**Hand-over after customer visit: servo motor for retrofit machine axes**

The customer is a specialist maker of axis kits for packaging and woodworking machines, sold through dealers. They need a three-phase brushless AC servo motor, 3,000 a year, at a works cost of no more than €600.

**Ratings**
- 5.4 kW at 4000 rpm; 19.4 N m at stall, 48.6 N m peak for seconds.
- Their 460 V drive gives 16 A rms continuously and 48 A for seconds.
- Rotor inertia no more than 0.0018 kg m²; cogging no more than 0.3 N m peak to peak.
- 20,000 hours at 4000 rpm with 883 N across the middle of the shaft end and 255 N pushing it inward.

**Room and surroundings**
- At most 250 mm behind the mounting face, 160 mm wide, 120 mm above the shaft centre, and 17 kg.
- Bolted to an aluminium plate about 300 mm square, in still air of 0 to 40 °C. Storage from -30 to 70 °C. Dusty but dry: IP50.

**It must fit**
- IEC flange FF165: four M10 bolts on a 165 mm circle at 45°, pilot 130 j6 in a recess 3.5 mm deep.
- Shaft end 28 j6 x 60, shoulder level with the mounting face, key 8 x 7 x 40, M10 end hole. Dealers may add a 30 x 72 shaft seal.
- Existing cables with MIL-DTL-26482 bayonet plugs, shell size 16, 32 mm across: one four-pole, one 19-pole. Both push on from the shaft end.
- The drive reads 1024 sine/cosine periods and absolute position over RS-485, supplies 9 V, and watches a normally closed thermal contact.

**Dealers**
- Any motor from stock must run on any of these drives without adjustment. A dealer's workshop must be able to change the encoder without disturbing the bearings.

The maker turns, mills, grinds, presses, winds coils, paints and assembles. Regular suppliers cover castings, forgings, extrusions, plastic and rubber mouldings, sheet metal, weldments, springs and printed parts.

## Design

**1. What the ratings load**

5.4 kW at 4000 rpm (419 rad/s) is 12.9 N m. The 19.4 N m at stall sizes the copper; the 48.6 N m peak sizes the shaft and joints. The bearing centres lie 20.5 and 176.1 mm behind the mounting face. The side load acts 30 mm ahead of it, so the front bearing carries 883 × 206.1 / 155.6 = 1170 N, and about 1190 N with the rotor's weight.

**2. A rotor caught between inertia and length**

The rotor is 68 mm over its magnets and the stack 101.5 mm long. Stall torque is then a shear of about 25 kPa in the gap. At equal shear:
- an 80 mm rotor could be shorter, but its inertia grows with the diameter squared, from about 0.0016 to 0.0022 kg m²: too much;
- a 60 mm rotor needs a 130 mm stack, and the body becomes 253 mm: too long.

The magnets are neodymium-iron-boron arcs, 3.5 mm thick. Ferrite gives about a third of the flux and would need a stack of some 300 mm. At 4000 rpm a row of four magnets pulls outward with 0.059 kg × 0.032 m × 419² = 331 N. Glue and a 0.3 mm glass band hold it. The running gap is 0.7 mm.

**3. Smooth turning from one rotor sheet**

Eight poles on twelve teeth cog 24 times a turn, every 15°. The core is made in three packs of 51, 101 and 51 sheets. Turning the middle pack over moves its magnets 7.5°, half a period, so the two halves of the rotor oppose each other. One stamping die serves all three. The estimate is 0.13 N m, still to be tested.

**4. Short coils that a needle can wind**

Each tooth carries its own coil of 112 turns of 0.8 mm wire, and the winding stands 15 mm beyond the stack. Coils overlapping across a pole pitch, 38 mm at mid-slot, would need about 30 mm at each end, making the body about 255 mm long, and take more labour. Needle winding in place serves the cost aim.

The four coils of a phase lie in parallel. The estimated line voltage at 4000 rpm is 370 V; two in series would double it, beyond the 460 V supply. Stamped copper rings join the coil ends, with 5.5 mm of creepage over the film between them.

**5. Gripping hot iron in aluminium**

Heat leaves through the housing, so the stator is shrunk into it by 0.26 mm on 133 mm. The fit loses 0.0015 mm/K; at its loosest, 0.19 mm, it lasts to about 125 K above room temperature, or 145 °C, against some 113 °C in the housing. At the tight limit and -30 °C the interference is 0.415 mm, on average 0.415 / 133 × 70,000 = 218 MPa in the wall. 6061-T6 yields at about 240 MPa, and the thinnest walls carry more than the average, so they may yield. Before release their stress must be worked out, and the fit eased or the walls thickened to suit; this is then to be tested.

A steel housing would keep its grip, but adds about 3.6 kg and takes the motor to 18.6 kg. The constant outline suits extrusion: one cheap die, then bores and threads. A casting would need a larger tool and the same machining.

**6. A square flange with bolt channels**

The usual round FF165 flange is 200 mm across. A square one reaches the same bolts within 143.8 mm. The housing has an R10.3 channel on each bolt's axis, clear of the 20 mm spot faces.

The flange is die cast: cutting its 0.6 kg from a 2 kg block wastes too much for the cost aim. Eight M5 screws join each end to the housing. At about 6 kN each, friction holds 8 × 6000 × 0.15 × 0.077 = 550 N m.

**7. Bearings for 20,000 hours**

The front bearing is a 6206 of 20.3 kN: (20,300 / 1190)³ million turns is about 20,700 hours. The 255 N thrust, 0.21 of that load, is too little to count. The slimmer 6006, at 13.8 kN, gives about 6,500. A bevelled retaining ring holds its outer ring against a shoulder without end play. The rear 6205 slides against a 130 N wave washer, so the shaft can lengthen. Both have non-contact seals, since rubbing lips add heat at 4000 rpm. An O-ring in each seat stops the outer ring from creeping in warm aluminium.

The C45 shaft sees about 33 MPa at the keyway, taking only the 24 mm core as sound; tripled for the notch, that is still under half its fatigue strength of some 250 MPa.

**8. An encoder the dealer can reach**

A bought 50 mm encoder sits behind the rear bearing on a 1:5 taper with one M5 screw. A 0.4 mm stainless flexure holds its body against turning but yields to run-out. Slots allow ±3° for setting electrical zero at the works. Taking off the rear cover exposes the encoder; the bearings stay shut.

**9. Two plugs facing forward**

The receptacles sit side by side in a connector housing on the rear bell, 34.6 mm apart and 90.3 mm above the shaft. This leaves 2.6 mm between plugs and 2.8 mm above the motor. One above the other would reach about 141 mm, over the limit.

Phase leads are 2.5 mm², PTFE insulated. They pass a slit grommet to a keyed plug in the bell, so the connector housing comes off without soldering. Three thermal switches in series, one per phase, have their own plug. The earth lead has its own screw and is longer than the phase leads.

**Making**
- Housing: 6061-T6 extrusion, sawn, bored in one chucking, tapped. The stator enters from the rear, so the bores grow that way.
- Front flange and connector housing: A380 die castings with draft and even walls; seats, joint faces and holes are machined.
- Rear bell: A356 gravity die casting, which suits its heavy corner bosses; one slide forms the window under the connector housing.
- Rear cover: pressed 5052-H32 sheet.
- Stator sheets 0.35 mm, for flux alternating at 267 Hz; rotor sheets 0.5 mm, where it stands still. Both are stamped from varnished strip and baked into packs.
- End insulators and ring carrier: moulded PPS-GF40. Slot liners and wedges: extruded PPSU.
- Phase and star rings: stamped copper. Separators and the silicone gaskets under cover and connector housing: die cut.
- Shaft: turned, milled, ground. Balance plates: turned aluminium. Flexure: stamped. Grommet: moulded silicone.
- Bought: magnets, bearings, encoder, receptacles with their conductive gaskets, plugs, key, thermal switches, springs, O-rings, warning labels and screws.

**Assembly**
1. Bake the stator core; fit insulators and liners; wind; add wedges, switches, carrier and rings; braze and impregnate.
2. Heat the housing to 170 °C and lower the stator to its shoulder.
3. Press plates and packs on the shaft; glue and band the magnets; balance.
4. Fit the bearings and flange, guide the rotor in on a fixture, and screw the flange down.
5. Fit the bell, passing the stator's sockets through its window, then the grommet.
6. Fit the encoder, lock the rotor with direct current and set zero.
7. Fit the pre-wired connector housing, plug in, close the cover, press in the key, and stick on the warning labels.

**Check against the brief**
- Size: met; 224.5 mm behind the face, 143.8 wide, 106.2 above the shaft (limits 250, 160 and 120).
- Mass: met, about 15 kg of the 17 allowed (wound stator 7, rotor and bearings 4, housing and the rest 4).
- Inertia: met, about 0.0016 kg m² against 0.0018 (core 0.0008, magnets 0.0005, the rest 0.0003).
- Torque, power and current: to be tested; estimates are 14.5 A at stall and 42 A at peak.
- Cogging: to be tested.
- Bearing life: to be tested; the 20,700 hours worked out leave only 3% in hand, before any magnetic pull on the rotor, and the grease must last as long at working heat. That pull must be worked out before release, and a stronger bearing chosen if life falls short. The front inner ring resists inward thrust by its press fit alone, which grips with over 1 kN against 255 N.
- Flange, shaft end, plugs and drive signals: met; the pilot stands 3.1 mm high for the 3.5 mm recess.
- Seal seat: open; the 72 mm bore and 29.9 mm journal carry only general tolerances, ±0.3 and ±0.2 mm, and must be given H8 and 30 h11.
- 40 °C air: to be tested. The encoder is estimated at 115 °C against its 125 °C limit. The housing may reach 113 °C, some 13 °C more than nitrile lasts at. The gaskets under cover and connector housing are therefore silicone sheet, and the O-rings at the housing's two ends fluorocarbon rubber, like those round the bearings. Each side of the housing bears a hot-surface warning label.
- Storage: to be tested; at -30 °C the tightest stator fit brings the housing's thin walls close to yield or past it, so the stress sum comes first.
- IP50: to be tested; O-rings and gaskets close the joints, but the front bearing's seal does not rub.
- Interchange: met by the works zero setting. Encoder change: access met; release of the taper to be tested, and the dealer must set the zero again with direct current. A 1:5 taper sticks where friction exceeds 0.1, so the hub needs a jacking thread, which isn't in the model yet.
- Cost: not costed; the €600 at 3,000 a year must be checked against suppliers' prices. The extruded housing, die castings, needle winding and single rotor sheet serve it.

design.py (build123d, millimetres) builds the pieces and their assembly, and ends with product, the parts list, where each made piece names the folder of its shop programs. Its other words: bodies: what moves as one, the first standing still; joins: how the copies of a body hold; joints: a tree, each at 0 in the pose drawn; flexible: thin and springy; cables: drawn only; order: each copy with the way it comes from, and how far; show: about six seconds of the product at work; stands: false if it is held, hung or bolted down; mounted: what a wall, door or bench holds; in_place: wound, tied or threaded where it sits; carries: the load of its use; yearly: how many are made in a year; spec: the ratings, loads, sizes and flows of such a product; drives: what moves each axis; tools: tool points with their payload; tolerances: datums, sizes and fits that matter, by piece. Part 1 of 3:

FILE: design.py
"""AC servo motor: 165 mm flange, 4 inch magnet stack, 5.4 kW at 4000 rpm, sine/cosine encoder, two bayonet receptacles.

The shaft lies along x with the mounting face at x = 0. Pieces on the shaft's line are built along their own z, which points to the rear, with y up.
"""
import functools
import itertools
import math

from build123d import *


# Frame
AXIS_HEIGHT = 71.9
BODY_LENGTH = 224.5  # mounting face to the heads of the cover screws
TOP = 106.2  # axis to the top of the connector housing
STOCK, BELL_STOCK = 0.6, 1  # on the machined faces of pressure die castings, and of the gravity die cast bell
LEAD_IN = 0.5
SPIGOT_PLAY = 0.06
SPIGOT_LENGTH = 7
CORD, CORD_GROOVE_WIDTH, CORD_GROOVE_DEPTH, CORD_GROOVE_AT = 1.5, 2, 1.15, 2.5  # O-rings on both spigots
GASKET, GASKET_GAP = 1.5, 1.15  # silicone sheet of 40 Shore A, free and squeezed
LAND = 6.4  # round the screws, as high as the squeezed gasket: they clamp metal on metal
TAP_DRILL = {3: 2.5, 4: 3.3, 5: 4.2, 10: 8.5}
PITCH = {3: 0.5, 4: 0.7, 5: 0.8, 10: 1.5}
CLEARANCE = {3: 3.4, 4: 4.5, 5: 5.5}
TIE_SCREW = (64.5, 42.8)  # eight M5 screws at each end, in the housing's ribs
TIE_THREAD, TIE_DRILL = 14.5, 17.5

# Front flange: IEC 60072 FF165, pilot 130 j6
FLANGE_BACK, FLANGE_FACE, FLANGE_THICK = 2 * AXIS_HEIGHT, 141.6, 14
BOLT_CIRCLE, BOLT_HOLE, SPOT_FACE, SPOT_DEPTH = 165, 12, 20, 0.3
BOLT_OFFSET = BOLT_CIRCLE / 2 * math.cos(math.radians(45))
PILOT, PILOT_HEIGHT = 130, 3.1
NOTCH_RADIUS, NOTCH_FLOOR, NOTCH_LEAN, NOTCH_FLARE, NOTCH_BLEND = 6.3, 8.8, 8, 45, 1.5
POCKET_OUTER, POCKET_FLOOR = 60, 24
HUB_RADIUS, SHELF_RADIUS, SHELF_AT = 40.4, 48.5, 5
HUB_RIM, HUB_RIM_DEPTH = HUB_RADIUS + 0.4, 0.6  # the hub's rim lies a step behind the spokes
SPOKE_WIDTH = 14.4
EJECTOR_RADIUS, EJECTOR_AT, EJECTOR_ANGLE = 5, 58.4, 8.1  # pads in the pockets' corners
SEAL_SEAT, SEAL_SEAT_END = 72, 8  # for the optional 30 x 72 shaft seal
FLANGE_WALL = 4
CUP_RADIUS, CUP_END = 63.2, POCKET_FLOOR + FLANGE_WALL  # the part that reaches into the housing
FRONT_HUB_RADIUS, FRONT_HUB_END, FRONT_HUB_HOLE = 36, 32, 55
RELIEF_INNER, RELIEF_OUTER, RELIEF_FLOOR = 66.3, 69.9, 5

# Bearings (bore, outside, width), bevelled retaining ring 62 x 2, wave washer
FRONT_BEARING, FRONT_BEARING_AT = (30, 62, 16), 12.5
FRONT_SEAT = FRONT_BEARING[1] - 0.02  # a light press
REAR_BEARING, REAR_BEARING_PLAY = (25, 52, 15), 0.01  # it slides in the bell
CREEP_GROOVE_AT = 3  # an O-ring in each seat keeps the outer ring from creeping when the warm aluminium has grown 0.05 away from it
CIRCLIP, CIRCLIP_THICK, CIRCLIP_LUG, CIRCLIP_BACK, CIRCLIP_HOLE, CIRCLIP_GAP, CIRCLIP_TURN = 65, 2, 7.3, 5.5, 2.5, 8.1, 25
CIRCLIP_GROOVE, CIRCLIP_SLOT, CIRCLIP_RELIEF, CIRCLIP_BEVEL = 66.4, 2.15, 0.25, 15  # the ring wedges on the groove's flank and leaves the bearing no end play
WAVE_OUTER, WAVE_INNER, WAVE_THICK, WAVE_ROOM = 51.6, 43.5, 0.6, 2.4
WAVE_HEIGHT = WAVE_ROOM + 0.3

# Housing
HOUSING_HALF, HOUSING_LENGTH = 71.5, 170
RIB_OUTER, RIB_INNER, RIB_RADIUS = 48, 36.3, 2
CHANNEL_RADIUS = 10.3
SIDE_FLAT, GROOVE_ROOT = 16.4, (64.9, 29.6)
EXTRUDED_BORE, FRONT_BORE, STATOR_SEAT, REAR_BORE = 129, 131, 133, 134
HOUSING_END = FLANGE_THICK + HOUSING_LENGTH
LABEL_SIDE, LABEL_HEIGHT, LABEL_THICK = 30, 26, 0.2  # hot-surface warning, on the flat between the grooves of each side

# Rear bell: half sizes at its joint face and at its rear face
BELL_PLATE, BELL_LENGTH = 3.2, 35.6
BELL_SIDE, BELL_SIDE_PAD, BELL_DIAGONAL = (HOUSING_HALF - 0.1, 69), (37, 35), (99, 97)
BELL_TOP_PAD, BELL_BOTTOM = (35.6, 34.8), (HOUSING_HALF - 0.1, 69)
BELL_CORNER = 5
FLUTE_AT, FLUTE_WIDTH, FLUTE_DEPTH, FLUTE_LENGTH = 24, 5, 1, 24  # tapering creases in the side pads
BELL_ROOM, BELL_ROOM_DIAGONAL, BELL_WEB = 65.5, 92, 4
REAR_HUB_RADIUS, REAR_HUB_HEIGHT, REAR_HUB_HOLE, REAR_HUB_FLOOR = 31, 16, 40, 2
BELL_SPIGOT_INNER = 62.5
BELL_RIB, BELL_RIB_HEIGHT, BELL_RIB_ANGLES = 3, 6, (150, 210, 270, 330, 30)
LEAD_WINDOW_RADIUS, LEAD_WINDOW_WIDTH, LEAD_WINDOW_ANGLE = 48, 17, 40  # in the web; the stator's two sockets pass through it
GROMMET_LIP, GROMMET_SQUEEZE, GROMMET_SLIT = 1.2, 0.4, 0.8
POWER_LEAD, THERMAL_LEAD, SIGNAL_LEAD = 2.6, 1.2, 1  # over the insulation
PAD_WINDOW, PAD_WINDOW_AT = (33.5, 16), 23  # under the connector housing
BOSS_RADIUS, BOSS_TOP = 4.8, 10
FLEXURE_SCREW_AT, SOCKET_SCREW_AT, EARTH_AT = 35, (48, -27), (30, -48)
FLEXURE_SCREWS = [(side * FLEXURE_SCREW_AT, 0) for side in (1, -1)]
SOCKET_SCREWS = [(side * SOCKET_SCREW_AT[0], SOCKET_SCREW_AT[1]) for side in (1, -1)]
BOSSES = [*FLEXURE_SCREWS, *SOCKET_SCREWS, EARTH_AT]
COVER_SCREW = (62, 28.5)  # eight M4 screws, in the corners of the pads
COVER_THREAD, COVER_DRILL = 8, 10.5
M3_THREAD, M3_DRILL = 6.1, 7
EARTH_THREAD, EARTH_DRILL = 7.5, 8.7
BOSS_THREAD, BOSS_DRILL = 7, 8.3
FOOT_THREAD, FOOT_DRILL = 5.3, 6.1  # they end above the cover screws
LAND_TOP = BELL_LENGTH + GASKET_GAP

# Rear cover
COVER_THICK, COVER_TOP_CORNER = 1.5, 2.5
COVER_AT = HOUSING_END + LAND_TOP
DISH_RADIUS, DISH_SLOPE, DISH_HEIGHT, DISH_BLEND = 36, 7, BODY_LENGTH - COVER_AT - COVER_THICK, 6

# Connector housing: x from its front face, z from its underside
HOOD_BASE = HOUSING_HALF + GASKET_GAP
HOOD_HALF, HOOD_HEIGHT, HOOD_LENGTH = 35, TOP - HOOD_BASE, 34.3
HOOD_CREASE, HOOD_BACK_HALF, HOOD_BACK_HEIGHT, HOOD_RADIUS, HOOD_BACK_RADIUS = 12.3, 19, 24.5, 4.5, 7
HOOD_FOOT, HOOD_FOOT_LENGTH, HOOD_DRAFT = 2, 35.2, 1
HOOD_WALL, HOOD_FRONT_WALL = 2.8, 4
HOOD_SCREW_X, HOOD_SCREW_SEAT, HOOD_COUNTERBORE = 8.5, 28.8, 6.5
HOOD_CORNER_SCREW = (30.5, 29.5)
HOOD_STOP, HOOD_STOPS = 3, [(4.7, 30.3), (4.7, -30.3)]  # with the lands of the corner screws they set the gasket's squeeze

# Receptacles: MIL-DTL-26482 shell size 16; z from the flange's back, the mouth toward -z
RECEPTACLE_Y, RECEPTACLE_Z, RECEPTACLE_HOLE, RECEPTACLE_DEPTH = 17.3, 90.3, 21, 14
SHELL, SHELL_BORE, SHELL_LENGTH, SHELL_COLLAR = 25.4, 22.6, 12.4, 27.4
SHELL_FLANGE, SHELL_FLANGE_THICK, SHELL_SCREWS = 31, 2.3, 24.6
SHELL_TAIL, SHELL_TAIL_LENGTH, INSERT = 20.4, 8, 18
SHELL_MOUTH = -SHELL_FLANGE_THICK - SHELL_LENGTH
BAYONET_PIN, BAYONET_AT, SHELL_KEYWAYS = 2.3, 3.3, ((90, 3.2), (-15, 1.6), (-50, 1.6), (195, 1.6), (230, 1.6))
SHELL_GASKET, SHELL_GASKET_GAP = 0.5, 0.4
POWER_PIN, POWER_PITCH, SIGNAL_PIN, SIGNAL_PITCH, CONTACT_END = 2.4, 8, 1.6, 3.7, 11
PHASE_TIP, EARTH_TIP, SIGNAL_TIP = 2.2, 0.7, 4.5  # behind the shell's mouth: earth makes first and breaks last
POWER_PINS = [(sx * POWER_PITCH / 2, sy * POWER_PITCH / 2) for sy in (1, -1) for sx in (-1, 1)]
PHASE_PINS, EARTH_PIN = [POWER_PINS[k] for k in (0, 1, 3)], POWER_PINS[2]
SIGNAL_PINS = [(SIGNAL_PITCH * (i - (count - 1) / 2), SIGNAL_PITCH * math.sin(math.radians(60)) * (2 - row)) for row, count in enumerate((3, 4, 5, 4, 3)) for i in range(count)]

# Stator
STACK, STACK_AT = 101.5, 48
STATOR_SHEET, ROTOR_SHEET = 0.35, 0.5  # the stator's flux alternates at up to 267 Hz, the rotor's stands still
STATOR_SHEET_COUNT, ROTOR_SHEET_COUNT = round(STACK / STATOR_SHEET), round(STACK / ROTOR_SHEET)
STACK_END = STACK_AT + STACK
TEETH, STATOR_BORE = 12, 70
SHRINK = 0.26  # the warm housing grows away from the steel; the loosest stator is still gripped when the thermal switches open
SLOT_ANGLE = 360 / TEETH
TOOTH_WIDTH, TOOTH_NECK, TOOTH_ROOT, SLOT_MOUTH, TOOTH_TIP = 10.5, 38, 58.5, 3, 36.2
SLOT_RADIUS = 0.8
JIG_NOTCH, JIG_NOTCH_DEPTH = 4, 1.5
LINER, LINER_BEND, LINER_RETURN, LINER_OVERHANG = 0.5, 0.4, 2.6, 3  # the overhang is the creepage from wire to iron
LINER_LENGTH = STACK + 2 * LINER_OVERHANG
WEDGE, WEDGE_AT, WEDGE_END, WEDGE_OVERHANG = 0.8, 37.3, 59.7, 8
INSULATOR_WALL, INSULATOR_INNER, INSULATOR_OUTER = 1.5, 35.3, 64.8
BRIDGE_HEIGHT, BRIDGE_RADIUS, CHEEK_HEIGHT = 6, 3, 10.5
RIM_INNER, RIM_HEIGHT = 61.1, 16.5
COIL_INNER, COIL_OUTER, NEEDLE_GAP, WIRE = 38.8, 57.5, 2, 0.8  # 112 turns, 0.884 over the enamel, fill 60% of a coil's 115 mm2
COIL_TOOTH = TOOTH_WIDTH / 2 + LINER
TOOTH_ANGLES = [SLOT_ANGLE * (k + 0.5) for k in range(TEETH)]
RING_INNER, RING_OUTER, RING_THICK = 40, 45, 1
RISER_AT, RISER_ASIDE, RISER_WIDTH, RISER_HEIGHT, RISER_BEND = 54.5, 5.5, 4, 6, 1  # along and across a tooth; 5 of air to the next riser and to the frame
SEPARATOR, CREEPAGE = 0.5, 5.5  # over the film from ring to ring; 500 V asks 5
SEPARATOR_INNER, SEPARATOR_OUTER = RING_INNER - CREEPAGE / 2, RING_OUTER + CREEPAGE - SEPARATOR
CARRIER_INNER, CARRIER_COLLAR, CARRIER_SPOKE, CARRIER_SKIRT = SEPARATOR_INNER - INSULATOR_WALL - 0.15, 6, 4, 2.2
RINGS_AT = STACK_END + RIM_HEIGHT + INSULATOR_WALL
RING_STEP = RING_THICK + SEPARATOR
PHASE_TURNS = [SLOT_ANGLE * k for k in (1, 2, 3)]
SWITCH_SIZE, SWITCH_AT, SWITCH_TEETH = (11, 7, 3.6), 44.5, (2, 3, 4)  # one on a coil of each phase
THERMAL_HOLES = [(41.5, 126), (41.5, 132)]  # radius and angle, in the grommet

# Rotor
POLES, CORE, CORE_SEAT, CORE_PRESS = 8, 61, 36, 0.04
LIGHTENING_HOLE, LIGHTENING_AT = 7.5, 24.5
CORE_KEY, CORE_KEY_DEPTH = 5, 2
MAGNET_THICK, MAGNET_ARC, MAGNET_LENGTH, MAGNETS_IN_ROW = 3.5, 40, 25, 4
# The middle half of the rotor stands half a cogging period from its ends. With this arc 0.13 N m of cogging is left, peak to peak;
# with hot magnets 14.5 A give 19.6 N m and 42 A give 50.
SKEW = 360 / math.lcm(TEETH, POLES) / 2
PIP_HEIGHT, BAND = 0.8, 0.3
ROTOR = CORE + 2 * MAGNET_THICK
PLATE, PLATE_THICK, PLATE_PRESS = 67, 5, 0.08  # 0.04 of the press is left at 110 C

# Shaft: IEC 60072 end 28 j6 x 60, its shoulder in the mounting face's plane, with a DIN 6885 keyway and a DIN 332 M10 end hole
SHAFT, SHAFT_END, SHAFT_STEP, SEAL_JOURNAL = 28, -60, 0, 29.9
KEY_WIDTH, KEY_HEIGHT, KEY_LENGTH, KEYWAY_DEPTH, KEYWAY_LENGTH = 8, 7, 40, 4, 49
KEYWAY = KEY_WIDTH - 0.02  # P9
KEY_ANGLE = 174  # where the keyway stands, from +y toward +z
END_THREAD, END_DRILL, END_MOUTH = 22, 28, 12
BEARING_FIT, FRONT_SHOULDER, COLLAR, COLLAR_LENGTH, REAR_SHOULDER, NECK = 0.012, 37, 42, 7, 31, 20
FRONT_BEARING_END = FRONT_BEARING_AT + FRONT_BEARING[2]
REAR_BEARING_END = HOUSING_END + REAR_HUB_FLOOR - WAVE_ROOM
REAR_BEARING_AT = REAR_BEARING_END - REAR_BEARING[2]
TAPER_AT, TAPER_LENGTH, TAPER_LARGE, TAPER_SMALL = 192.5, 10, 12, 10  # 1 : 5
TAPER_THREAD, TAPER_DRILL, TAPER_MOUTH = 12, 15, 6

# Encoder
FLEXURE_THICK, FLEXURE_HOLE, FLEXURE_PLATE, FLEXURE_SWING = 0.4, 19, (58, 54), 3
FLEXURE_ARM, FLEXURE_SLIT, FLEXURE_SPAN, FLEXURE_PAD, FLEXURE_FOOT = 1.6, 1.2, 44, 7, (7.6, 11)
FLEXURE_AT = HOUSING_END + BOSS_TOP
ENCODER_AT = FLEXURE_AT + FLEXURE_THICK
ENCODER, ENCODER_LENGTH, ENCODER_SCREW_AT, ENCODER_HUB, ENCODER_SCREW_SEAT, ENCODER_PAD = 50, 24, 21, 16, 16, 1.5
PLUG_SIZE, PLUG_AT, PLUG_PITCH, PLUG_TURN = (14, 8, 5), (-8.5, 24, 17), 1.6, 45

# Plugs between the stator's leads and those of the connector housing (poles, pitch, lead)
MOTOR_PLUG, THERMAL_PLUG = (3, 7.5, POWER_LEAD), (2, 4, THERMAL_LEAD)
SOCKET_DEPTH, SOCKET_HEIGHT, SOCKET_WALL, SOCKET_LEADS = 14, 14, 1.2, 5
SOCKET_EAR, SOCKET_EAR_THICK, SOCKET_FROM_SCREW = 9, 2.5, 12
PLUG_NOSE, PLUG_CAP, PLUG_KEY = 6, 7, 2.5


def polar(radius, angle):
    return radius * math.cos(math.radians(angle)), radius * math.sin(math.radians(angle))


def tan(angle):
    return math.tan(math.radians(angle))


def eightfold(x, y):
    return [(sx * a, sy * b) for a, b in ((x, y), (y, x)) for sx in (1, -1) for sy in (1, -1)]


def outline(corners, plane=Plane.XY):
    """A closed outline through corners (x, y) or (x, y, radius)."""
    with BuildSketch() as sketch:
        with BuildLine():
            Polyline(*[corner[:2] for corner in corners], close=True)
        make_face()
        for x, y, *radius in corners:
            if radius:
                fillet(sketch.vertices().sort_by_distance((x, y, 0))[0], radius[0])
    return plane * sketch.sketch


def half_section(corners):
    """The section of a round body through corners (radius, z)."""
    return outline(corners, Plane.XZ)


def blind_hole(size, thread, drill):
    """A tapped hole from z = 0 down: the thread at its major diameter, then the tap drill and its point."""
    core = TAP_DRILL[size] / 2
    with BuildPart() as hole:
        revolve(half_section([(0, 0), (size / 2, 0), (size / 2, -thread), (core, -thread), (core, -drill), (0, -drill - core * tan(20))]), Axis.Z)
    return hole.part


def spigot_waste(bore, face, way):
    """What the lathe takes off a joint face at z = face and off the spigot that stands on it toward way."""
    r, groove = (bore - SPIGOT_PLAY) / 2, face + way * CORD_GROOVE_AT
    floor, end = bore / 2 - CORD_GROOVE_DEPTH, face + way * SPIGOT_LENGTH
    return half_section([(110, face), (r, face), (r, groove), (floor, groove), (floor, groove + way * CORD_GROOVE_WIDTH), (r, groove + way * CORD_GROOVE_WIDTH),
                         (r, end - way * 1.5), (r - 0.8, end), (r - 0.8, end + way * 3), (110, end + way * 3)])


def creep_groove(bearing, z):
    """The groove for the O-ring round a bearing's outer ring, from z to the rear."""
    floor = bearing[1] / 2 + CORD_GROOVE_DEPTH
    return half_section([(0, z), (floor, z), (floor, z + CORD_GROOVE_WIDTH), (0, z + CORD_GROOVE_WIDTH)])


# ---------------------------------------------------------------- front flange
def flange_half(z):
    return (FLANGE_FACE + (FLANGE_BACK - FLANGE_FACE) * z / FLANGE_THICK) / 2


def notch_outline(z, radius):
    """The notch round a flange screw: square to the edge beside the ear, flaring away from it, and blended into the rim."""
    x, y = TIE_SCREW
    near, far = polar(radius, 90 + NOTCH_LEAN), polar(radius, 270 - NOTCH_FLARE)
    near, far = (x + near[0], y + near[1]), (x + far[0], y + far[1])
    edge, run_out = flange_half(z) + 0.1, 2 * NOTCH_BLEND
    low, high = far[1] - (edge - far[0]) * tan(NOTCH_FLARE), near[1] + (edge - near[0]) * tan(NOTCH_LEAN)
    with BuildSketch() as notch:
        with BuildLine():
            ThreePointArc(near, (x - radius, y), far)
            Polyline(far, (edge, low), (edge, low - run_out), (edge + 2, low - run_out), (edge + 2, high + run_out), (edge, high + run_out), (edge, high), near)
        make_face()
        fillet([notch.vertices().sort_by_distance((edge, at, 0))[0] for at in (low, high)], NOTCH_BLEND)
    return Plane.XY.offset(z) * notch.sketch


def flange_pockets():
    """Four stepped pockets between the diagonal spokes."""
    front = -PILOT_HEIGHT - STOCK
    with BuildPart() as spoke:
        with BuildSketch(Plane.XY.offset(front)):
            with Locations((POCKET_OUTER - 10, 0)):
                Rectangle(40, SPOKE_WIDTH)
        extrude(amount=CUP_END - front, taper=-2)
        with Locations(*[(*polar(EJECTOR_AT, side * EJECTOR_ANGLE), front) for side in (1, -1)]):
            Cone(EJECTOR_RADIUS, EJECTOR_RADIUS + 1, CUP_END - front, align=(Align.CENTER, Align.CENTER, Align.MIN))
    with BuildPart() as pockets:
        revolve(half_section([(HUB_RADIUS, front), (POCKET_OUTER, front), (POCKET_OUTER - 1.2, POCKET_FLOOR, 1.5), (SHELF_RADIUS + 0.8, POCKET_FLOOR, 1.5),
                              (SHELF_RADIUS, SHELF_AT, 0.8), (HUB_RADIUS + 0.5, SHELF_AT, 0.8)]), Axis.Z)
        with PolarLocations(0, 4, start_angle=45):
            add(spoke.part, mode=Mode.SUBTRACT)
    return pockets.part


def flange_coring():
    """The hollow behind the shelf and inside the spokes, with four webs left to the bearing hub, and a groove under the housing's wall"""
    top, inner, back = SHELF_AT + FLANGE_WALL + 1, SHELF_RADIUS - FLANGE_WALL, FLANGE_THICK + STOCK
    with BuildPart() as coring:
        revolve(half_section([(FRONT_HUB_RADIUS + 1, top, 1.2), (inner - 0.4, top, 1.2), (inner + 0.4, CUP_END), (FRONT_HUB_RADIUS + 0.2, CUP_END)]), Axis.Z)
        with BuildSketch(Plane.XY.offset(CUP_END)):
            with PolarLocations((inner + POCKET_OUTER) / 2 - 1.5, 4, start_angle=45):
                RectangleRounded(POCKET_OUTER - inner + 3, SPOKE_WIDTH - 5, 2.5)
        extrude(amount=1.5 - CUP_END, taper=2)
        with BuildSketch(Plane.XY.offset(CUP_END)):
            with PolarLocations(EJECTOR_AT - 0.5, 4, start_angle=45):
                SlotOverall(SPOKE_WIDTH + 7.5, 6, rotation=90)
        extrude(amount=1.5 - CUP_END, taper=2)
        with BuildSketch(Plane.XY.offset(CUP_END)):
            with PolarLocations((FRONT_HUB_RADIUS + inner) / 2, 4):
                Rectangle(14, 3)
        extrude(amount=top - CUP_END - 1, taper=-2, mode=Mode.SUBTRACT)
        revolve(half_section([(RELIEF_INNER, back), (RELIEF_INNER + 0.4, RELIEF_FLOOR, 1), (RELIEF_OUTER - 0.4, RELIEF_FLOOR, 1), (RELIEF_OUTER, back)]), Axis.Z)
    return coring.part


@functools.cache
def flange_casting():
    front, back, spigot = -PILOT_HEIGHT - STOCK, FLANGE_THICK + STOCK, FRONT_BORE / 2 + STOCK
    seal, seat, hole = SEAL_SEAT / 2 - STOCK, FRONT_SEAT / 2 - STOCK, FRONT_HUB_HOLE / 2
    with BuildPart() as notch:
        loft([notch_outline(NOTCH_FLOOR, NOTCH_RADIUS), notch_outline(-STOCK, NOTCH_RADIUS + 0.5)], ruled=True)
        mirror(about=Plane.XZ)
    with BuildPart() as casting:
        for z in (-STOCK, back):
            with BuildSketch(Plane.XY.offset(z)):
                RectangleRounded(2 * flange_half(z), 2 * flange_half(z), flange_half(z) - BOLT_OFFSET)
        loft(ruled=True)
        with PolarLocations(0, 4):
            add(notch.part, mode=Mode.SUBTRACT)
        revolve(half_section([(0, front), (PILOT / 2 + STOCK, front), (PILOT / 2 + STOCK + 0.2, 0), (spigot + 0.2, back), (spigot, FLANGE_THICK + SPIGOT_LENGTH - 0.5),
                              (CUP_RADIUS + 0.2, FLANGE_THICK + SPIGOT_LENGTH + 1, 1), (CUP_RADIUS, CUP_END, 1), (FRONT_HUB_RADIUS + 0.2, CUP_END),
                              (FRONT_HUB_RADIUS, FRONT_HUB_END, 1), (0, FRONT_HUB_END)]), Axis.Z)
        revolve(half_section([(0, front), (seal + 0.2, front), (seal - 0.3, SEAL_SEAT_END - STOCK), (seat + 0.3, SEAL_SEAT_END - STOCK),
                              (seat - 0.4, FRONT_BEARING_END - STOCK), (hole, FRONT_BEARING_END - STOCK), (hole - 0.3, FRONT_HUB_END), (0, FRONT_HUB_END)]), Axis.Z, mode=Mode.SUBTRACT)
        add(flange_pockets(), mode=Mode.SUBTRACT)
        add(flange_coring(), mode=Mode.SUBTRACT)
        with GridLocations(2 * BOLT_OFFSET, 2 * BOLT_OFFSET, 2, 2):  # cored leads of the mounting holes
            with Locations((0, 0, -STOCK)):
                Cone(BOLT_HOLE / 2 - 0.25, BOLT_HOLE / 2 - 0.85, back + STOCK, align=(Align.CENTER, Align.CENTER, Align.MIN), mode=Mode.SUBTRACT)
    return casting.part


def circlip_flank(radius):
    """Where the sloping flank of the retaining ring's groove lies at that radius."""
    return FRONT_BEARING_AT - CIRCLIP_SLOT + (radius - FRONT_SEAT / 2) * tan(CIRCLIP_BEVEL)


def make_front_flange():
    pilot, seal, seat, front = PILOT / 2, SEAL_SEAT / 2, FRONT_SEAT / 2, -PILOT_HEIGHT
    rim, groove, relief = front + HUB_RIM_DEPTH, CIRCLIP_GROOVE / 2, FRONT_BEARING_AT + CIRCLIP_RELIEF
    with BuildPart() as flange:
        add(flange_casting())
        revolve(half_section([(110, 0), (pilot, 0), (pilot, front + LEAD_IN), (pilot - LEAD_IN, front), (HUB_RIM + HUB_RIM_DEPTH, front), (HUB_RIM, rim), (seal + LEAD_IN, rim), (seal, rim + LEAD_IN),
                              (seal, SEAL_SEAT_END), (seat + LEAD_IN, SEAL_SEAT_END), (seat, SEAL_SEAT_END + LEAD_IN), (seat, circlip_flank(seat)), (groove, circlip_flank(groove)), (groove, relief),
                              (seat, relief), (seat, FRONT_BEARING_END), (0, FRONT_BEARING_END), (0, -10), (110, -10)]), Axis.Z, mode=Mode.SUBTRACT)
        revolve(creep_groove(FRONT_BEARING, FRONT_BEARING_AT + CREEP_GROOVE_AT), Axis.Z, mode=Mode.SUBTRACT)
        revolve(spigot_waste(FRONT_BORE, FLANGE_THICK, 1), Axis.Z, mode=Mode.SUBTRACT)
        with Locations((0, 0, FLANGE_THICK)):
            with GridLocations(2 * BOLT_OFFSET, 2 * BOLT_OFFSET, 2, 2):
                CounterBoreHole(BOLT_HOLE / 2, SPOT_FACE / 2, SPOT_DEPTH)
            with Locations(*eightfold(*TIE_SCREW)):
                Hole(CLEARANCE[5] / 2)
    return flange.part


# ---------------------------------------------------------------- housing
def housing_outline(grooves=True):
    """The extruded outline: flat top and bottom, a channel at each corner for the mounting bolts, two grooves in each side."""
    half = HOUSING_HALF
    groove = [(half, SIDE_FLAT, RIB_RADIUS), (*GROOVE_ROOT, RIB_RADIUS), (half, RIB_INNER, 1)] if grooves else []
    quarter = [*groove, (half, RIB_OUTER, RIB_RADIUS), (RIB_OUTER, RIB_OUTER, CHANNEL_RADIUS), (RIB_OUTER, half, RIB_RADIUS)]
    return outline([(x * sx, y * sy, r) for sx, sy in ((1, 1), (-1, 1), (-1, -1), (1, -1)) for x, y, r in quarter[::sx * sy]])


def make_housing():
    front, seat, rear, end = FRONT_BORE / 2, STATOR_SEAT / 2, REAR_BORE / 2, HOUSING_LENGTH
    shoulder, mouth = STACK_AT - FLANGE_THICK, STACK_END - FLANGE_THICK + 1
    with BuildPart() as housing:
        extrude(housing_outline(), amount=end)
        revolve(half_section([(0, 0), (front + 0.6, 0), (front, 1.2), (front, shoulder), (seat, shoulder), (seat, mouth), (rear, mouth + 2),
                              (rear, end - 1.2), (rear + 0.6, end), (0, end)]), Axis.Z, mode=Mode.SUBTRACT)
        with Locations(Plane.XY.offset(end), Plane.XY.rotated((180, 0, 0))):
            with Locations(*eightfold(*TIE_SCREW)):
                add(blind_hole(5, TIE_THREAD, TIE_DRILL), mode=Mode.SUBTRACT)
    return housing.part


def make_warning_label():
    x, y = LABEL_SIDE / 2, LABEL_HEIGHT / 2
    with BuildPart() as label:
        extrude(outline([(-x, -y, 2), (x, -y, 2), (0, y, 2)]), amount=LABEL_THICK, dir=(0, 0, 1))
    return label.part


# ---------------------------------------------------------------- rear bell and cover
COVER_SCREWS = eightfold(*COVER_SCREW)


def bell_corners(end, top, top_corner):
    """The bell's outline at its joint face (end 0) or rear face (end 1): an octagon with a pad on each side."""
    side, pad, diagonal, top_pad, bottom = (size[end] for size in (BELL_SIDE, BELL_SIDE_PAD, BELL_DIAGONAL, BELL_TOP_PAD, BELL_BOTTOM))
    right = [(top_pad, -bottom, BELL_CORNER), (top_pad, top_pad - diagonal, 1), (diagonal - pad, -pad, 1), (side, -pad, BELL_CORNER),
             (side, pad, BELL_CORNER), (diagonal - pad, pad, 1), (top_pad, diagonal - top_pad, 1), (top_pad, top, top_corner)]
    return right + [(-x, y, r) for x, y, r in right[::-1]]


def bell_room_corners():
    """The mouth of the encoder's room: an octagon that steps round the bosses of the cover screws."""
    boss_x, boss_y = (at - BOSS_RADIUS for at in COVER_SCREW)
    eighth = [(BELL_ROOM, boss_y, 2.5), (boss_x, boss_y, BOSS_RADIUS - 0.4), (boss_x, BELL_ROOM_DIAGONAL - boss_x, 4)]
    quarter = eighth + [(y, x, r) for x, y, r in eighth[::-1]]
    return [(x * sx, y * sy, r) for sx, sy in ((1, 1), (-1, 1), (-1, -1), (1, -1)) for x, y, r in quarter[::sx * sy]]


def bell_room():
    """The encoder's room, less the bosses that stand in it"""
    mouth, upright = LAND_TOP + BELL_STOCK, (Align.CENTER, Align.CENTER, Align.MIN)
    with BuildPart() as room:
        extrude(outline(bell_room_corners(), Plane.XY.offset(mouth)), amount=mouth - BELL_WEB, dir=(0, 0, -1), taper=2)
        fillet(room.faces().sort_by(Axis.Z)[0].edges(), 1.2)
        with Locations(*[(x, y, BELL_WEB) for x, y in BOSSES]):
            Cone(BOSS_RADIUS + 0.4, BOSS_RADIUS, BOSS_TOP + BELL_STOCK - BELL_WEB, align=upright, mode=Mode.SUBTRACT)
        with Locations((0, BELL_ROOM + 1, BELL_WEB)):  # takes the long screw of the connector housing
            Cone(BOSS_RADIUS + 0.5, BOSS_RADIUS, HOOD_SCREW_X + 4 - BELL_WEB, align=upright, mode=Mode.SUBTRACT)
        with Locations((0, 0, BELL_WEB)):  # floor of the bearing hub
            Cone(REAR_HUB_RADIUS - 1, REAR_HUB_RADIUS - 3, REAR_HUB_FLOOR, align=upright, mode=Mode.SUBTRACT)
    return room.part


def lead_window(grown=0):
    """The leads' way through the web, at its front face"""
    with BuildSketch() as window:
        with BuildLine(mode=Mode.PRIVATE) as middle:
            CenterArc((0, 0), LEAD_WINDOW_RADIUS, 90 - LEAD_WINDOW_ANGLE, 2 * LEAD_WINDOW_ANGLE)
        SlotArc(middle.edge(), LEAD_WINDOW_WIDTH + 2 * grown)
    return window.sketch


def pad_window():
    """The leads' way up into the connector housing"""
    with BuildPart() as window:
        with BuildSketch(Plane.XZ.offset(-BELL_ROOM + 2)):
            with Locations((0, PAD_WINDOW_AT)):
                RectangleRounded(PAD_WINDOW[0] - 1, PAD_WINDOW[1] - 1, 3)
        extrude(amount=-11, taper=-3)
    return window.part


@functools.cache
def bell_casting():
    top, spigot, seat = HOUSING_HALF + BELL_STOCK, REAR_BORE / 2 + BELL_STOCK, REAR_BEARING[1] / 2 - BELL_STOCK
    with BuildPart() as flute:
        for z, size in ((BELL_PLATE, 1), (BELL_PLATE + FLUTE_LENGTH, 0.1)):
            wall = BELL_SIDE[0] + (BELL_SIDE[1] - BELL_SIDE[0]) * z / BELL_LENGTH
            with BuildSketch(Plane.XY.offset(z)):
                Polygon((wall - FLUTE_DEPTH * size, FLUTE_AT), (wall + FLUTE_DEPTH * size, FLUTE_AT - FLUTE_WIDTH * size), (wall + FLUTE_DEPTH * size, FLUTE_AT + FLUTE_WIDTH * size), align=None)
        loft(ruled=True)
        mirror(about=Plane.XZ)
        mirror(about=Plane.YZ)
    with BuildPart() as casting:
        loft([outline(bell_corners(0, top + 1.3, 0.5), Plane.XY.offset(-BELL_STOCK)), outline(bell_corners(1, top, 0.5), Plane.XY.offset(LAND_TOP + BELL_STOCK))], ruled=True)
        add(flute.part, mode=Mode.SUBTRACT)
        extrude(Plane.XY.offset(-BELL_STOCK) * housing_outline(grooves=False), amount=BELL_PLATE + BELL_STOCK, taper=2)
        add(bell_room(), mode=Mode.SUBTRACT)
        revolve(half_section([(spigot + 0.3, -BELL_STOCK), (spigot, -SPIGOT_LENGTH), (BELL_SPIGOT_INNER + 0.4, -SPIGOT_LENGTH), (BELL_SPIGOT_INNER, -BELL_STOCK)]), Axis.Z)
        revolve(half_section([(0, 0), (REAR_HUB_RADIUS + 3, 0), (REAR_HUB_RADIUS + 3, -BELL_STOCK), (REAR_HUB_RADIUS + 0.7, -BELL_STOCK, 2),
                              (REAR_HUB_RADIUS, -REAR_HUB_HEIGHT, 1), (0, -REAR_HUB_HEIGHT)]), Axis.Z)
        with BuildSketch(Plane.XY.offset(-BELL_STOCK)):
            with Locations(*[Rot(0, 0, angle) * Pos((REAR_HUB_RADIUS + BELL_SPIGOT_INNER) / 2, 0) for angle in BELL_RIB_ANGLES]):
                Rectangle(BELL_SPIGOT_INNER - REAR_HUB_RADIUS + 3, BELL_RIB + 0.6)
        extrude(amount=BELL_STOCK - BELL_RIB_HEIGHT, taper=3)
        revolve(half_section([(0, -REAR_HUB_HEIGHT), (seat, -REAR_HUB_HEIGHT), (seat - 0.7, REAR_HUB_FLOOR - BELL_STOCK, 1.5), (0, REAR_HUB_FLOOR - BELL_STOCK)]), Axis.Z, mode=Mode.SUBTRACT)
        with BuildSketch(Plane.XY.offset(-BELL_STOCK)):
            add(lead_window())
        extrude(amount=BELL_WEB + BELL_STOCK, taper=-4, mode=Mode.SUBTRACT)
        add(pad_window(), mode=Mode.SUBTRACT)
    return casting.part


HOOD_SCREWS = [(HOOD_SCREW_X, 0), HOOD_CORNER_SCREW, (HOOD_CORNER_SCREW[0], -HOOD_CORNER_SCREW[1])]


def make_rear_bell():
    seat, mouth = (REAR_BEARING[1] + REAR_BEARING_PLAY) / 2, -REAR_HUB_HEIGHT
    with BuildPart() as bell:
        add(bell_casting())
        revolve(spigot_waste(REAR_BORE, 0, -1), Axis.Z, mode=Mode.SUBTRACT)
        revolve(half_section([(0, mouth), (seat + LEAD_IN, mouth), (seat, mouth + LEAD_IN), (seat, REAR_HUB_FLOOR), (0, REAR_HUB_FLOOR)]), Axis.Z, mode=Mode.SUBTRACT)
        revolve(creep_groove(REAR_BEARING, REAR_BEARING_AT - HOUSING_END + CREEP_GROOVE_AT), Axis.Z, mode=Mode.SUBTRACT)
        Hole(REAR_HUB_HOLE / 2)
        with BuildSketch(Plane.XY.offset(BELL_LENGTH), Plane.ZX.offset(HOUSING_HALF)):  # seats of the cover and the connector housing
            Rectangle(200, 200)
        extrude(amount=4, mode=Mode.SUBTRACT)
        with BuildSketch(Plane.XY.offset(BELL_LENGTH)):
            with Locations(*COVER_SCREWS):
                Circle(LAND / 2)
        extrude(amount=GASKET_GAP)
        with Locations(*[(x, y, BOSS_TOP + 1) for x, y in BOSSES]):
            Cylinder(BOSS_RADIUS + 1, 2, mode=Mode.SUBTRACT)
        with Locations(*[(x, y, BELL_PLATE) for x, y in eightfold(*TIE_SCREW)]):
            Hole(CLEARANCE[5] / 2)
        with Locations(*[(x, y, LAND_TOP) for x, y in COVER_SCREWS]):
            add(blind_hole(4, COVER_THREAD, COVER_DRILL), mode=Mode.SUBTRACT)
        with Locations(*[(x, y, BOSS_TOP) for x, y in FLEXURE_SCREWS]):
            add(blind_hole(3, BOSS_THREAD, BOSS_DRILL), mode=Mode.SUBTRACT)
        with Locations(*[(x, y, BOSS_TOP) for x, y in (*SOCKET_SCREWS, EARTH_AT)]):
            add(blind_hole(4, EARTH_THREAD, EARTH_DRILL), mode=Mode.SUBTRACT)
        with Locations(Plane.ZX.offset(HOUSING_HALF)):
            with Locations(HOOD_SCREWS[0]):
                add(blind_hole(3, M3_THREAD, M3_DRILL), mode=Mode.SUBTRACT)
            with Locations(*HOOD_SCREWS[1:]):
                add(blind_hole(3, FOOT_THREAD, FOOT_DRILL), mode=Mode.SUBTRACT)
    return bell.part


# Each phase lead is brazed to the inner face of one riser of its ring, and runs straight back through the grommet.
PHASE_LEADS = [Rot(0, 0, TOOTH_ANGLES[0] + turn) * Pos(RISER_AT - POWER_LEAD / 2, RISER_ASIDE) for turn in PHASE_TURNS]
THERMAL_LEADS = [Pos(polar(radius, angle)) * Rot(0, 0, angle + 180) for radius, angle in THERMAL_HOLES]


def make_lead_grommet():
    """The leads are laid into its slits once the bell is on; then it is pressed into the web's window from the rear, and keeps dust and grease from the encoder"""
    with BuildPart() as grommet:
        extrude(Plane.XY.offset(-BELL_STOCK) * lead_window(GROMMET_SQUEEZE), amount=BELL_WEB + BELL_STOCK, taper=-4)
        extrude(Plane.XY.offset(BELL_WEB) * lead_window(GROMMET_SQUEEZE + GROMMET_LIP), amount=GROMMET_LIP)
        with BuildSketch():
            for places, d in ((PHASE_LEADS, POWER_LEAD), (THERMAL_LEADS, THERMAL_LEAD)):
                with Locations(*places):
                    Circle(d / 2)
                    Rectangle(LEAD_WINDOW_WIDTH / 2, GROMMET_SLIT, align=(Align.MIN, Align.CENTER))
        extrude(amount=2 * BELL_WEB, both=True, mode=Mode.SUBTRACT)
    return grommet.part


COVER_CORNERS = bell_corners(1, HOUSING_HALF - 0.3, COVER_TOP_CORNER)


def dish_section(lift):
    """The cover's dished middle up to one of its faces: the inner at lift 0, the outer at lift COVER_THICK."""
    shift = lift * tan(math.degrees(math.atan2(DISH_HEIGHT, DISH_SLOPE)) / 2)
    return half_section([(0, -20), (120, -20), (120, lift), (DISH_RADIUS + DISH_SLOPE + shift, lift, DISH_BLEND + COVER_THICK - lift),
                         (DISH_RADIUS + shift, DISH_HEIGHT + lift, DISH_BLEND + lift), (0, DISH_HEIGHT + lift)])


def make_rear_cover():
    with BuildPart() as cover:
        extrude(outline(COVER_CORNERS), amount=DISH_HEIGHT + COVER_THICK + 1)
        revolve(dish_section(COVER_THICK), Axis.Z, mode=Mode.INTERSECT)
        revolve(dish_section(0), Axis.Z, mode=Mode.SUBTRACT)
        with Locations(*COVER_SCREWS):
            Hole(CLEARANCE[4] / 2)
    return cover.part


def gasket_window():
    return [(x, y, 4) for x, y in sorted(eightfold(55.5, 24), key=lambda corner: math.atan2(*corner))]


def make_cover_gasket():
    with BuildPart() as gasket:
        with BuildSketch():
            add(outline(COVER_CORNERS))
            add(outline(gasket_window()), mode=Mode.SUBTRACT)
            with Locations(*COVER_SCREWS):
                Circle(LAND / 2 + 0.05, mode=Mode.SUBTRACT)
        extrude(amount=GASKET)
    return gasket.part


# ---------------------------------------------------------------- connector housing
def hood_body(wall, front, draft, radius, back_radius):
    """The hood less a wall: straight behind its front face, then chamfered in plan and sloping down."""
    half, length, height = HOOD_HALF - wall, HOOD_LENGTH - wall, HOOD_HEIGHT - wall
    crease, back, low = HOOD_CREASE - wall / 3, HOOD_BACK_HALF - wall / 2, HOOD_BACK_HEIGHT - wall * 0.7
    with BuildPart() as body:
        with BuildSketch():
            Polygon((front, -half), (crease, -half), (length, -back), (length, back), (crease, half), (front, half), align=None)
        extrude(amount=height, taper=draft)
        extrude(outline([(crease, height), (length + 1, low), (length + 1, height + 1), (crease, height + 1)], Plane.XZ), amount=HOOD_HALF, both=True, mode=Mode.SUBTRACT)
        fillet([e for e in body.edges() if e.center().X > length - 1 and abs(e.center().Y) > back - 2 and e.center().Z > 1], back_radius)
        top = [f for f in body.faces() if f.normal_at().Z > 0.8]
        fillet([e for f in top for e in f.edges() if abs(e.center().Y) > 1 or e.center().X > length - 2], radius)
    return body.part


def hood_room():
    """Inside the hood, less the posts that take the screws"""
    with BuildPart() as room:
        add(hood_body(HOOD_WALL, HOOD_FRONT_WALL, HOOD_DRAFT + 0.6, 1.5, 2.5))
        with BuildSketch():
            with Locations((HOOD_SCREW_X / 2, 0)):
                RectangleRounded(HOOD_SCREW_X + 10, 15.6, 3)
            with Locations((HOOD_FRONT_WALL, HOOD_HALF - HOOD_WALL), (HOOD_FRONT_WALL, HOOD_WALL - HOOD_HALF)):
                RectangleRounded(9, 10, 1.5)
        extrude(amount=HOOD_HEIGHT, taper=-1.5, mode=Mode.SUBTRACT)
        with Locations((HOOD_SCREW_X, 0)):
            Cone(3.2, 2.4, HOOD_SCREW_SEAT - 3, align=(Align.CENTER, Align.CENTER, Align.MIN))
    return room.part


HOOD_FOOT_CORNERS = [(0, -HOOD_HALF), (HOOD_FOOT_LENGTH, -HOOD_HALF, 2), (HOOD_FOOT_LENGTH, HOOD_HALF, 2), (0, HOOD_HALF)]
HOOD_FACE = Plane(origin=(0, 0, RECEPTACLE_Z - HOOD_BASE), x_dir=(0, 1, 0), z_dir=(-1, 0, 0))
SHELL_SCREW_PLACES = [(side * RECEPTACLE_Y + sx * SHELL_SCREWS / 2, sy * SHELL_SCREWS / 2) for side in (1, -1) for sx in (1, -1) for sy in (1, -1)]


@functools.cache
def hood_casting():
    front = -STOCK - 0.3
    with BuildPart() as casting:
        add(hood_body(0, front, HOOD_DRAFT, HOOD_RADIUS, HOOD_BACK_RADIUS))
        extrude(outline([(x or front, *rest) for x, *rest in HOOD_FOOT_CORNERS]), amount=HOOD_FOOT, taper=HOOD_DRAFT)
        add(hood_room(), mode=Mode.SUBTRACT)
        for places, size in ((HOOD_STOPS, HOOD_STOP), (HOOD_SCREWS[1:], LAND)):
            with Locations(*places):
                Cone(size / 2 - 0.15, size / 2, GASKET_GAP, align=(Align.CENTER, Align.CENTER, Align.MAX))
        with Locations((HOOD_SCREW_X, 0, HOOD_SCREW_SEAT + 0.3)):  # cored lead of the counterbore
            Cone(HOOD_COUNTERBORE / 2 - 0.6, HOOD_COUNTERBORE / 2 - 0.2, HOOD_HEIGHT - HOOD_SCREW_SEAT, align=(Align.CENTER, Align.CENTER, Align.MIN), mode=Mode.SUBTRACT)
    return casting.part


def make_connector_housing():
    with BuildPart() as hood:
        add(hood_casting())
        split(bisect_by=Plane.YZ)
        with Locations(HOOD_FACE):
            with Locations((RECEPTACLE_Y, 0), (-RECEPTACLE_Y, 0)):
                Hole(RECEPTACLE_HOLE / 2, RECEPTACLE_DEPTH)
            with Locations(*SHELL_SCREW_PLACES):
                add(blind_hole(3, M3_THREAD, M3_DRILL), mode=Mode.SUBTRACT)
        with Locations((HOOD_SCREW_X, 0, HOOD_HEIGHT)):
            CounterBoreHole(CLEARANCE[3] / 2, HOOD_COUNTERBORE / 2, HOOD_HEIGHT - HOOD_SCREW_SEAT)
        with Locations(*HOOD_SCREWS[1:]):
            Hole(CLEARANCE[3] / 2)
    return hood.part


HOOD_GASKET_WINDOW = [(PAD_WINDOW_AT + sx * PAD_WINDOW[1] / 2, sy * PAD_WINDOW[0] / 2, 3.5) for sx, sy in ((1, 1), (-1, 1), (-1, -1), (1, -1))]


def make_hood_gasket():
    x, y = (size - LAND / 2 - 0.1 for size in HOOD_CORNER_SCREW)
    side = [(0, HOOD_HALF), (x, HOOD_HALF, 1), (x, y, LAND / 2), (HOOD_FOOT_LENGTH, y, 1)]
    with BuildPart() as gasket:
        with BuildSketch():
            add(outline([(a, -b, *r) for a, b, *r in side] + side[::-1]))
            add(outline(HOOD_GASKET_WINDOW), mode=Mode.SUBTRACT)
            with Locations(HOOD_SCREWS[0], *HOOD_STOPS):
                Circle(CLEARANCE[3] / 2, mode=Mode.SUBTRACT)
        extrude(amount=GASKET)
    return gasket.part


# ---------------------------------------------------------------- receptacles
def shell_flange():
    with BuildSketch() as flange:
        RectangleRounded(SHELL_FLANGE, SHELL_FLANGE, 3)
        with GridLocations(SHELL_SCREWS, SHELL_SCREWS, 2, 2):
            Circle(1.6, mode=Mode.SUBTRACT)
    return flange.sketch


def make_receptacle_shell():
    face, mouth = -SHELL_FLANGE_THICK, SHELL_MOUTH
    with BuildPart() as shell:
        extrude(shell_flange(), amount=face)
        revolve(half_section([(0, mouth), (SHELL / 2 - 0.3, mouth), (SHELL / 2, mouth + 0.3), (SHELL / 2, face - 0.8), (SHELL_COLLAR / 2, face - 0.8), (SHELL_COLLAR / 2, face),
                              (SHELL_TAIL / 2, face), (SHELL_TAIL / 2, SHELL_TAIL_LENGTH - LEAD_IN), (SHELL_TAIL / 2 - LEAD_IN, SHELL_TAIL_LENGTH), (0, SHELL_TAIL_LENGTH)]), Axis.Z)
        with Locations((0, 0, mouth + BAYONET_AT)):
            with PolarLocations(SHELL / 2, 3, start_angle=30):
                Cylinder(BAYONET_PIN / 2, 2.8, rotation=(0, 90, 0))
        with BuildSketch(Plane.XY.offset(mouth)):
            Circle(SHELL_BORE / 2)
            for angle, width in SHELL_KEYWAYS:
                with Locations(Rot(0, 0, angle) * Pos(SHELL_BORE / 2 - 0.2, 0)):
                    Rectangle(2, width)
        extrude(amount=SHELL_LENGTH, mode=Mode.SUBTRACT)
        Hole(INSERT / 2)
    return shell.part


def insert_section():
    face = -SHELL_FLANGE_THICK
    return half_section([(0, face - 1), (SHELL_BORE / 2, face - 1), (SHELL_BORE / 2, face), (INSERT / 2, face), (INSERT / 2, SHELL_TAIL_LENGTH),
                         (INSERT / 2 + 0.6, SHELL_TAIL_LENGTH), (INSERT / 2 + 0.6, SHELL_TAIL_LENGTH + 1), (0, SHELL_TAIL_LENGTH + 1)])


def make_power_insert():
    with BuildPart() as insert:
        revolve(insert_section(), Axis.Z)
        with BuildSketch(Plane.XY.offset(-SHELL_FLANGE_THICK)):  # a shroud round each pin
            Circle(SHELL_BORE / 2 - 1)
            with Locations(*POWER_PINS):
                Circle(POWER_PITCH / 2 - 0.6, mode=Mode.SUBTRACT)
        extrude(amount=1 - SHELL_LENGTH)
        with Locations(*POWER_PINS):
            add(make_power_contact(), mode=Mode.SUBTRACT)
    return insert.part


def make_feedback_insert():
    with BuildPart() as insert:
        revolve(insert_section(), Axis.Z)
        with Locations(*SIGNAL_PINS):
            add(make_signal_contact(), mode=Mode.SUBTRACT)
    return insert.part

def contact(pin, barrel, tip):
    """A crimp pin, held in the insert by its collar."""
    face = -SHELL_FLANGE_THICK - 1
    with BuildPart() as part:
        revolve(half_section([(0, tip), (pin / 2, tip, pin * 0.4), (pin / 2, face), (barrel / 2, face), (barrel / 2, 0), (barrel / 2 + 0.4, 0), (barrel / 2 + 0.4, 2), (barrel / 2, 2),
                              (barrel / 2, CONTACT_END), (0, CONTACT_END)]), Axis.Z)
    return part.part


def make_power_contact():
    return contact(POWER_PIN, POWER_PIN + 1.2, SHELL_MOUTH + PHASE_TIP)


def make_earth_contact():
    return contact(POWER_PIN, POWER_PIN + 1.2, SHELL_MOUTH + EARTH_TIP)


def make_signal_contact():
    return contact(SIGNAL_PIN, SIGNAL_PIN + 0.6, SHELL_MOUTH + SIGNAL_TIP)


def make_receptacle_gasket():
    with BuildPart() as gasket:
        with BuildSketch():
            add(shell_flange())
            Circle(RECEPTACLE_HOLE / 2, mode=Mode.SUBTRACT)
        extrude(amount=SHELL_GASKET)
    return gasket.part


# ---------------------------------------------------------------- stator
def beside_tooth(along, across):
    """A point of the slot that lies on x, given along the next tooth's centre line and across it."""
    (ux, uy), (vx, vy) = polar(along, SLOT_ANGLE / 2), polar(across, SLOT_ANGLE / 2 - 90)
    return ux + vx, uy + vy


def slot_corners(mouth):
    """The outline of the slot that lies on x, open from the radius mouth."""
    side = [(mouth, SLOT_MOUTH / 2), (TOOTH_TIP, SLOT_MOUTH / 2), (*beside_tooth(TOOTH_NECK, TOOTH_WIDTH / 2), SLOT_RADIUS), (*beside_tooth(TOOTH_ROOT, TOOTH_WIDTH / 2), SLOT_RADIUS)]
    return side + [(TOOTH_ROOT / math.cos(math.radians(SLOT_ANGLE / 2)), 0, SLOT_RADIUS)] + [(x, -y, *r) for x, y, *r in side[::-1]]


def jig_notch():
    """Behind a tooth: it keys the sheet in the stacking jig, and the wound stator on the mandrel that sets it into the housing. There are four, so that sheets can be turned to even out their thickness."""
    root, rim = STATOR_SEAT / 2 - JIG_NOTCH_DEPTH, STATOR_SEAT / 2 + 1
    return [(*beside_tooth(along, side * JIG_NOTCH / 2), *radius) for along, side, *radius in ((root, 1, 0.4), (rim, 1), (rim, -1), (root, -1, 0.4))]


def make_stator_lamination():
    with BuildPart() as lamination:
        with BuildSketch():
            Circle((STATOR_SEAT + SHRINK) / 2)
            Circle(STATOR_BORE / 2, mode=Mode.SUBTRACT)
            with PolarLocations(0, TEETH):
                add(outline(slot_corners(STATOR_BORE / 2 - 1)), mode=Mode.SUBTRACT)
            with PolarLocations(0, 4):
                add(outline(jig_notch()), mode=Mode.SUBTRACT)
        extrude(amount=STATOR_SHEET)
    return lamination.part


def liner_path():
    """The liner's outer face, from the back of one tooth tip round the slot to the next."""
    corners = [Vector(*corner[:2]) for corner in slot_corners(0)[1:-1]]
    for end, inner in ((0, 1), (-1, -2)):
        corners[end] = corners[inner] + (corners[end] - corners[inner]).normalized() * LINER_RETURN
    return corners


def make_slot_liner():
    with BuildPart() as liner:
        with BuildSketch():
            with BuildLine():
                FilletPolyline(*liner_path(), radius=LINER_BEND + LINER)
                offset(amount=LINER, side=Side.RIGHT)
            make_face()
        extrude(amount=LINER_LENGTH, dir=(0, 0, 1))
    return liner.part


def make_slot_wedge():
    """Pushed in after winding: its head shuts the slot's mouth, and its stem fills the needle's gap between the coils of two phases."""
    tip, neck = liner_path()[-1], liner_path()[-2]
    way = (neck - tip).normalized()
    lining = tip - Vector(way.Y, -way.X) * LINER
    flank = [(x, -lining.Y - (x - lining.X) * way.Y / way.X) for x in (WEDGE_AT, WEDGE_AT + WEDGE)]
    side = [flank[0], (*flank[1], 0.2), (WEDGE_AT + WEDGE, WEDGE / 2, 0.5), (WEDGE_END, WEDGE / 2, 0.3)]
    with BuildPart() as wedge:
        extrude(outline(side + [(x, -y, *r) for x, y, *r in side[::-1]]), amount=STACK + 2 * WEDGE_OVERHANG, dir=(0, 0, 1))
    return wedge.part


def make_end_insulator():
    wall, half = INSULATOR_WALL, TOOTH_WIDTH / 2
    with BuildPart() as bridge:  # the coil's turns run over it, between the cheek and the rim
        extrude(outline([(-half, wall), (half, wall), (half - 0.08, BRIDGE_HEIGHT, BRIDGE_RADIUS - 0.1), (0.08 - half, BRIDGE_HEIGHT, BRIDGE_RADIUS - 0.1)], Plane.YZ.offset(TOOTH_NECK - 0.5)),
                amount=RIM_INNER - TOOTH_NECK + 1, dir=(1, 0, 0))
        with BuildSketch(Plane.XY.offset(wall)):
            with Locations(((INSULATOR_INNER + TOOTH_NECK) / 2, 0)):
                Rectangle(TOOTH_NECK - INSULATOR_INNER - 0.2, TOOTH_WIDTH)
        extrude(amount=CHEEK_HEIGHT - wall, taper=1)
    with BuildPart() as insulator:
        with BuildSketch():
            Circle(INSULATOR_OUTER)
            Circle(INSULATOR_INNER, mode=Mode.SUBTRACT)
            with PolarLocations(0, TEETH):
                add(outline(slot_corners(STATOR_BORE / 2 - 1)), mode=Mode.SUBTRACT)
        extrude(amount=wall)
        revolve(half_section([(RIM_INNER, wall), (RIM_INNER + wall + 0.4, wall), (RIM_INNER + wall + 0.15, RIM_HEIGHT), (RIM_INNER + 0.25, RIM_HEIGHT)]), Axis.Z)
        with PolarLocations(0, TEETH, start_angle=SLOT_ANGLE / 2):
            add(bridge.part)
        with BuildSketch():
            with PolarLocations((TOOTH_NECK + RIM_INNER) / 2, TEETH, start_angle=SLOT_ANGLE / 2):
                RectangleRounded(RIM_INNER - TOOTH_NECK - 1, TOOTH_WIDTH - 2 * wall - 0.5, 1)
        extrude(amount=BRIDGE_HEIGHT - wall - 0.2, taper=10, mode=Mode.SUBTRACT)
    return insulator.part


def coil_build(along):
    """How thick the winding lies on the tooth at that radius."""
    return along * tan(SLOT_ANGLE / 2) - NEEDLE_GAP / 2 - COIL_TOOTH


def make_coil():
    """112 turns round the tooth that lies on x, with both ends doubled and led out along their risers."""
    length = STACK + 2 * BRIDGE_HEIGHT
    with BuildPart() as coil:
        for along in (COIL_INNER, COIL_OUTER):
            build = coil_build(along)
            with BuildSketch(Plane.YZ.offset(along)):
                RectangleRounded(2 * (COIL_TOOTH + build), length + 2 * build, BRIDGE_RADIUS + build)
        loft(ruled=True)
        with BuildSketch(Plane.YZ):
            RectangleRounded(2 * COIL_TOOTH, length, BRIDGE_RADIUS)
        extrude(amount=TOOTH_ROOT, mode=Mode.SUBTRACT)
        for side, level in ((-1, 0), (1, 3)):
            with BuildSketch(Plane.XY.offset(length / 2 + 1)):
                with Locations((RISER_AT + RING_THICK + WIRE / 2, side * RISER_ASIDE)):
                    SlotOverall(2 * WIRE, WIRE, rotation=90)
            extrude(amount=RINGS_AT + level * RING_STEP + RISER_HEIGHT - 0.5 - STACK_END - BRIDGE_HEIGHT - 1)
    return coil.part


def make_ring_carrier():
    """Caps the rear insulator's rim. Its floor hangs on spokes, so that the risers stand free in its windows; its collar centres the separators."""
    wall, rim = INSULATOR_WALL, RIM_INNER + INSULATOR_WALL + 0.3
    outer = rim + CARRIER_SKIRT
    with BuildPart() as windows:
        with BuildSketch() as openings:
            Circle(RIM_INNER)
            Circle(SEPARATOR_OUTER, mode=Mode.SUBTRACT)
            with PolarLocations((SEPARATOR_OUTER + RIM_INNER) / 2, TEETH):
                Rectangle(RIM_INNER - SEPARATOR_OUTER + 2, CARRIER_SPOKE, mode=Mode.SUBTRACT)
            fillet(openings.vertices(), 1.5)
        extrude(amount=wall)
    with BuildPart() as carrier:
        revolve(half_section([(CARRIER_INNER, 0), (rim, 0), (rim + 0.1, -2.5), (outer - 0.1, -2.5), (outer, 0), (outer - 0.1, wall), (CARRIER_INNER + wall, wall),
                              (CARRIER_INNER + wall - 0.15, wall + CARRIER_COLLAR), (CARRIER_INNER + 0.2, wall + CARRIER_COLLAR)]), Axis.Z)
        add(windows.part, mode=Mode.SUBTRACT)
    return carrier.part


STAR_TABS, PHASE_TABS = ([Rot(0, 0, angle) * Pos(0, side * RISER_ASIDE) for angle in angles] for angles, side in ((TOOTH_ANGLES, -1), (TOOTH_ANGLES[::3], 1)))


def ring_outline(tabs, reach):
    """A ring with its tabs lying flat, as far as reach."""
    with BuildSketch() as ring:
        Circle(RING_OUTER)
        with Locations(*tabs):
            with Locations(((RING_INNER + reach) / 2, 0)):
                Rectangle(reach - RING_INNER, RISER_WIDTH)
        Circle(RING_INNER, mode=Mode.SUBTRACT)
        fillet([v for v in ring.vertices() if abs(math.hypot(v.X, v.Y) - RING_OUTER) < 0.01], RING_THICK)
    return ring.sketch


def bus_ring(tabs):
    """Each tab ends in a riser, to which a coil's end is brazed 7 mm of copper away from the nearest plastic."""
    start, outer = RISER_AT - RISER_BEND, RISER_AT + RING_THICK
    with BuildPart() as riser:
        extrude(outline([(start - 1, 0), (outer, 0, RISER_BEND + RING_THICK), (outer, RISER_HEIGHT), (RISER_AT, RISER_HEIGHT), (RISER_AT, RING_THICK, RISER_BEND), (start - 1, RING_THICK)], Plane.XZ),
                amount=RISER_WIDTH / 2, both=True)
    with BuildPart() as ring:
        extrude(ring_outline(tabs, start - 1), amount=RING_THICK)
        with Locations(*tabs):
            add(riser.part)
    return ring.part


def make_star_ring():
    return bus_ring(STAR_TABS)


def make_phase_ring():
    """Joins every third coil."""
    return bus_ring(PHASE_TABS)
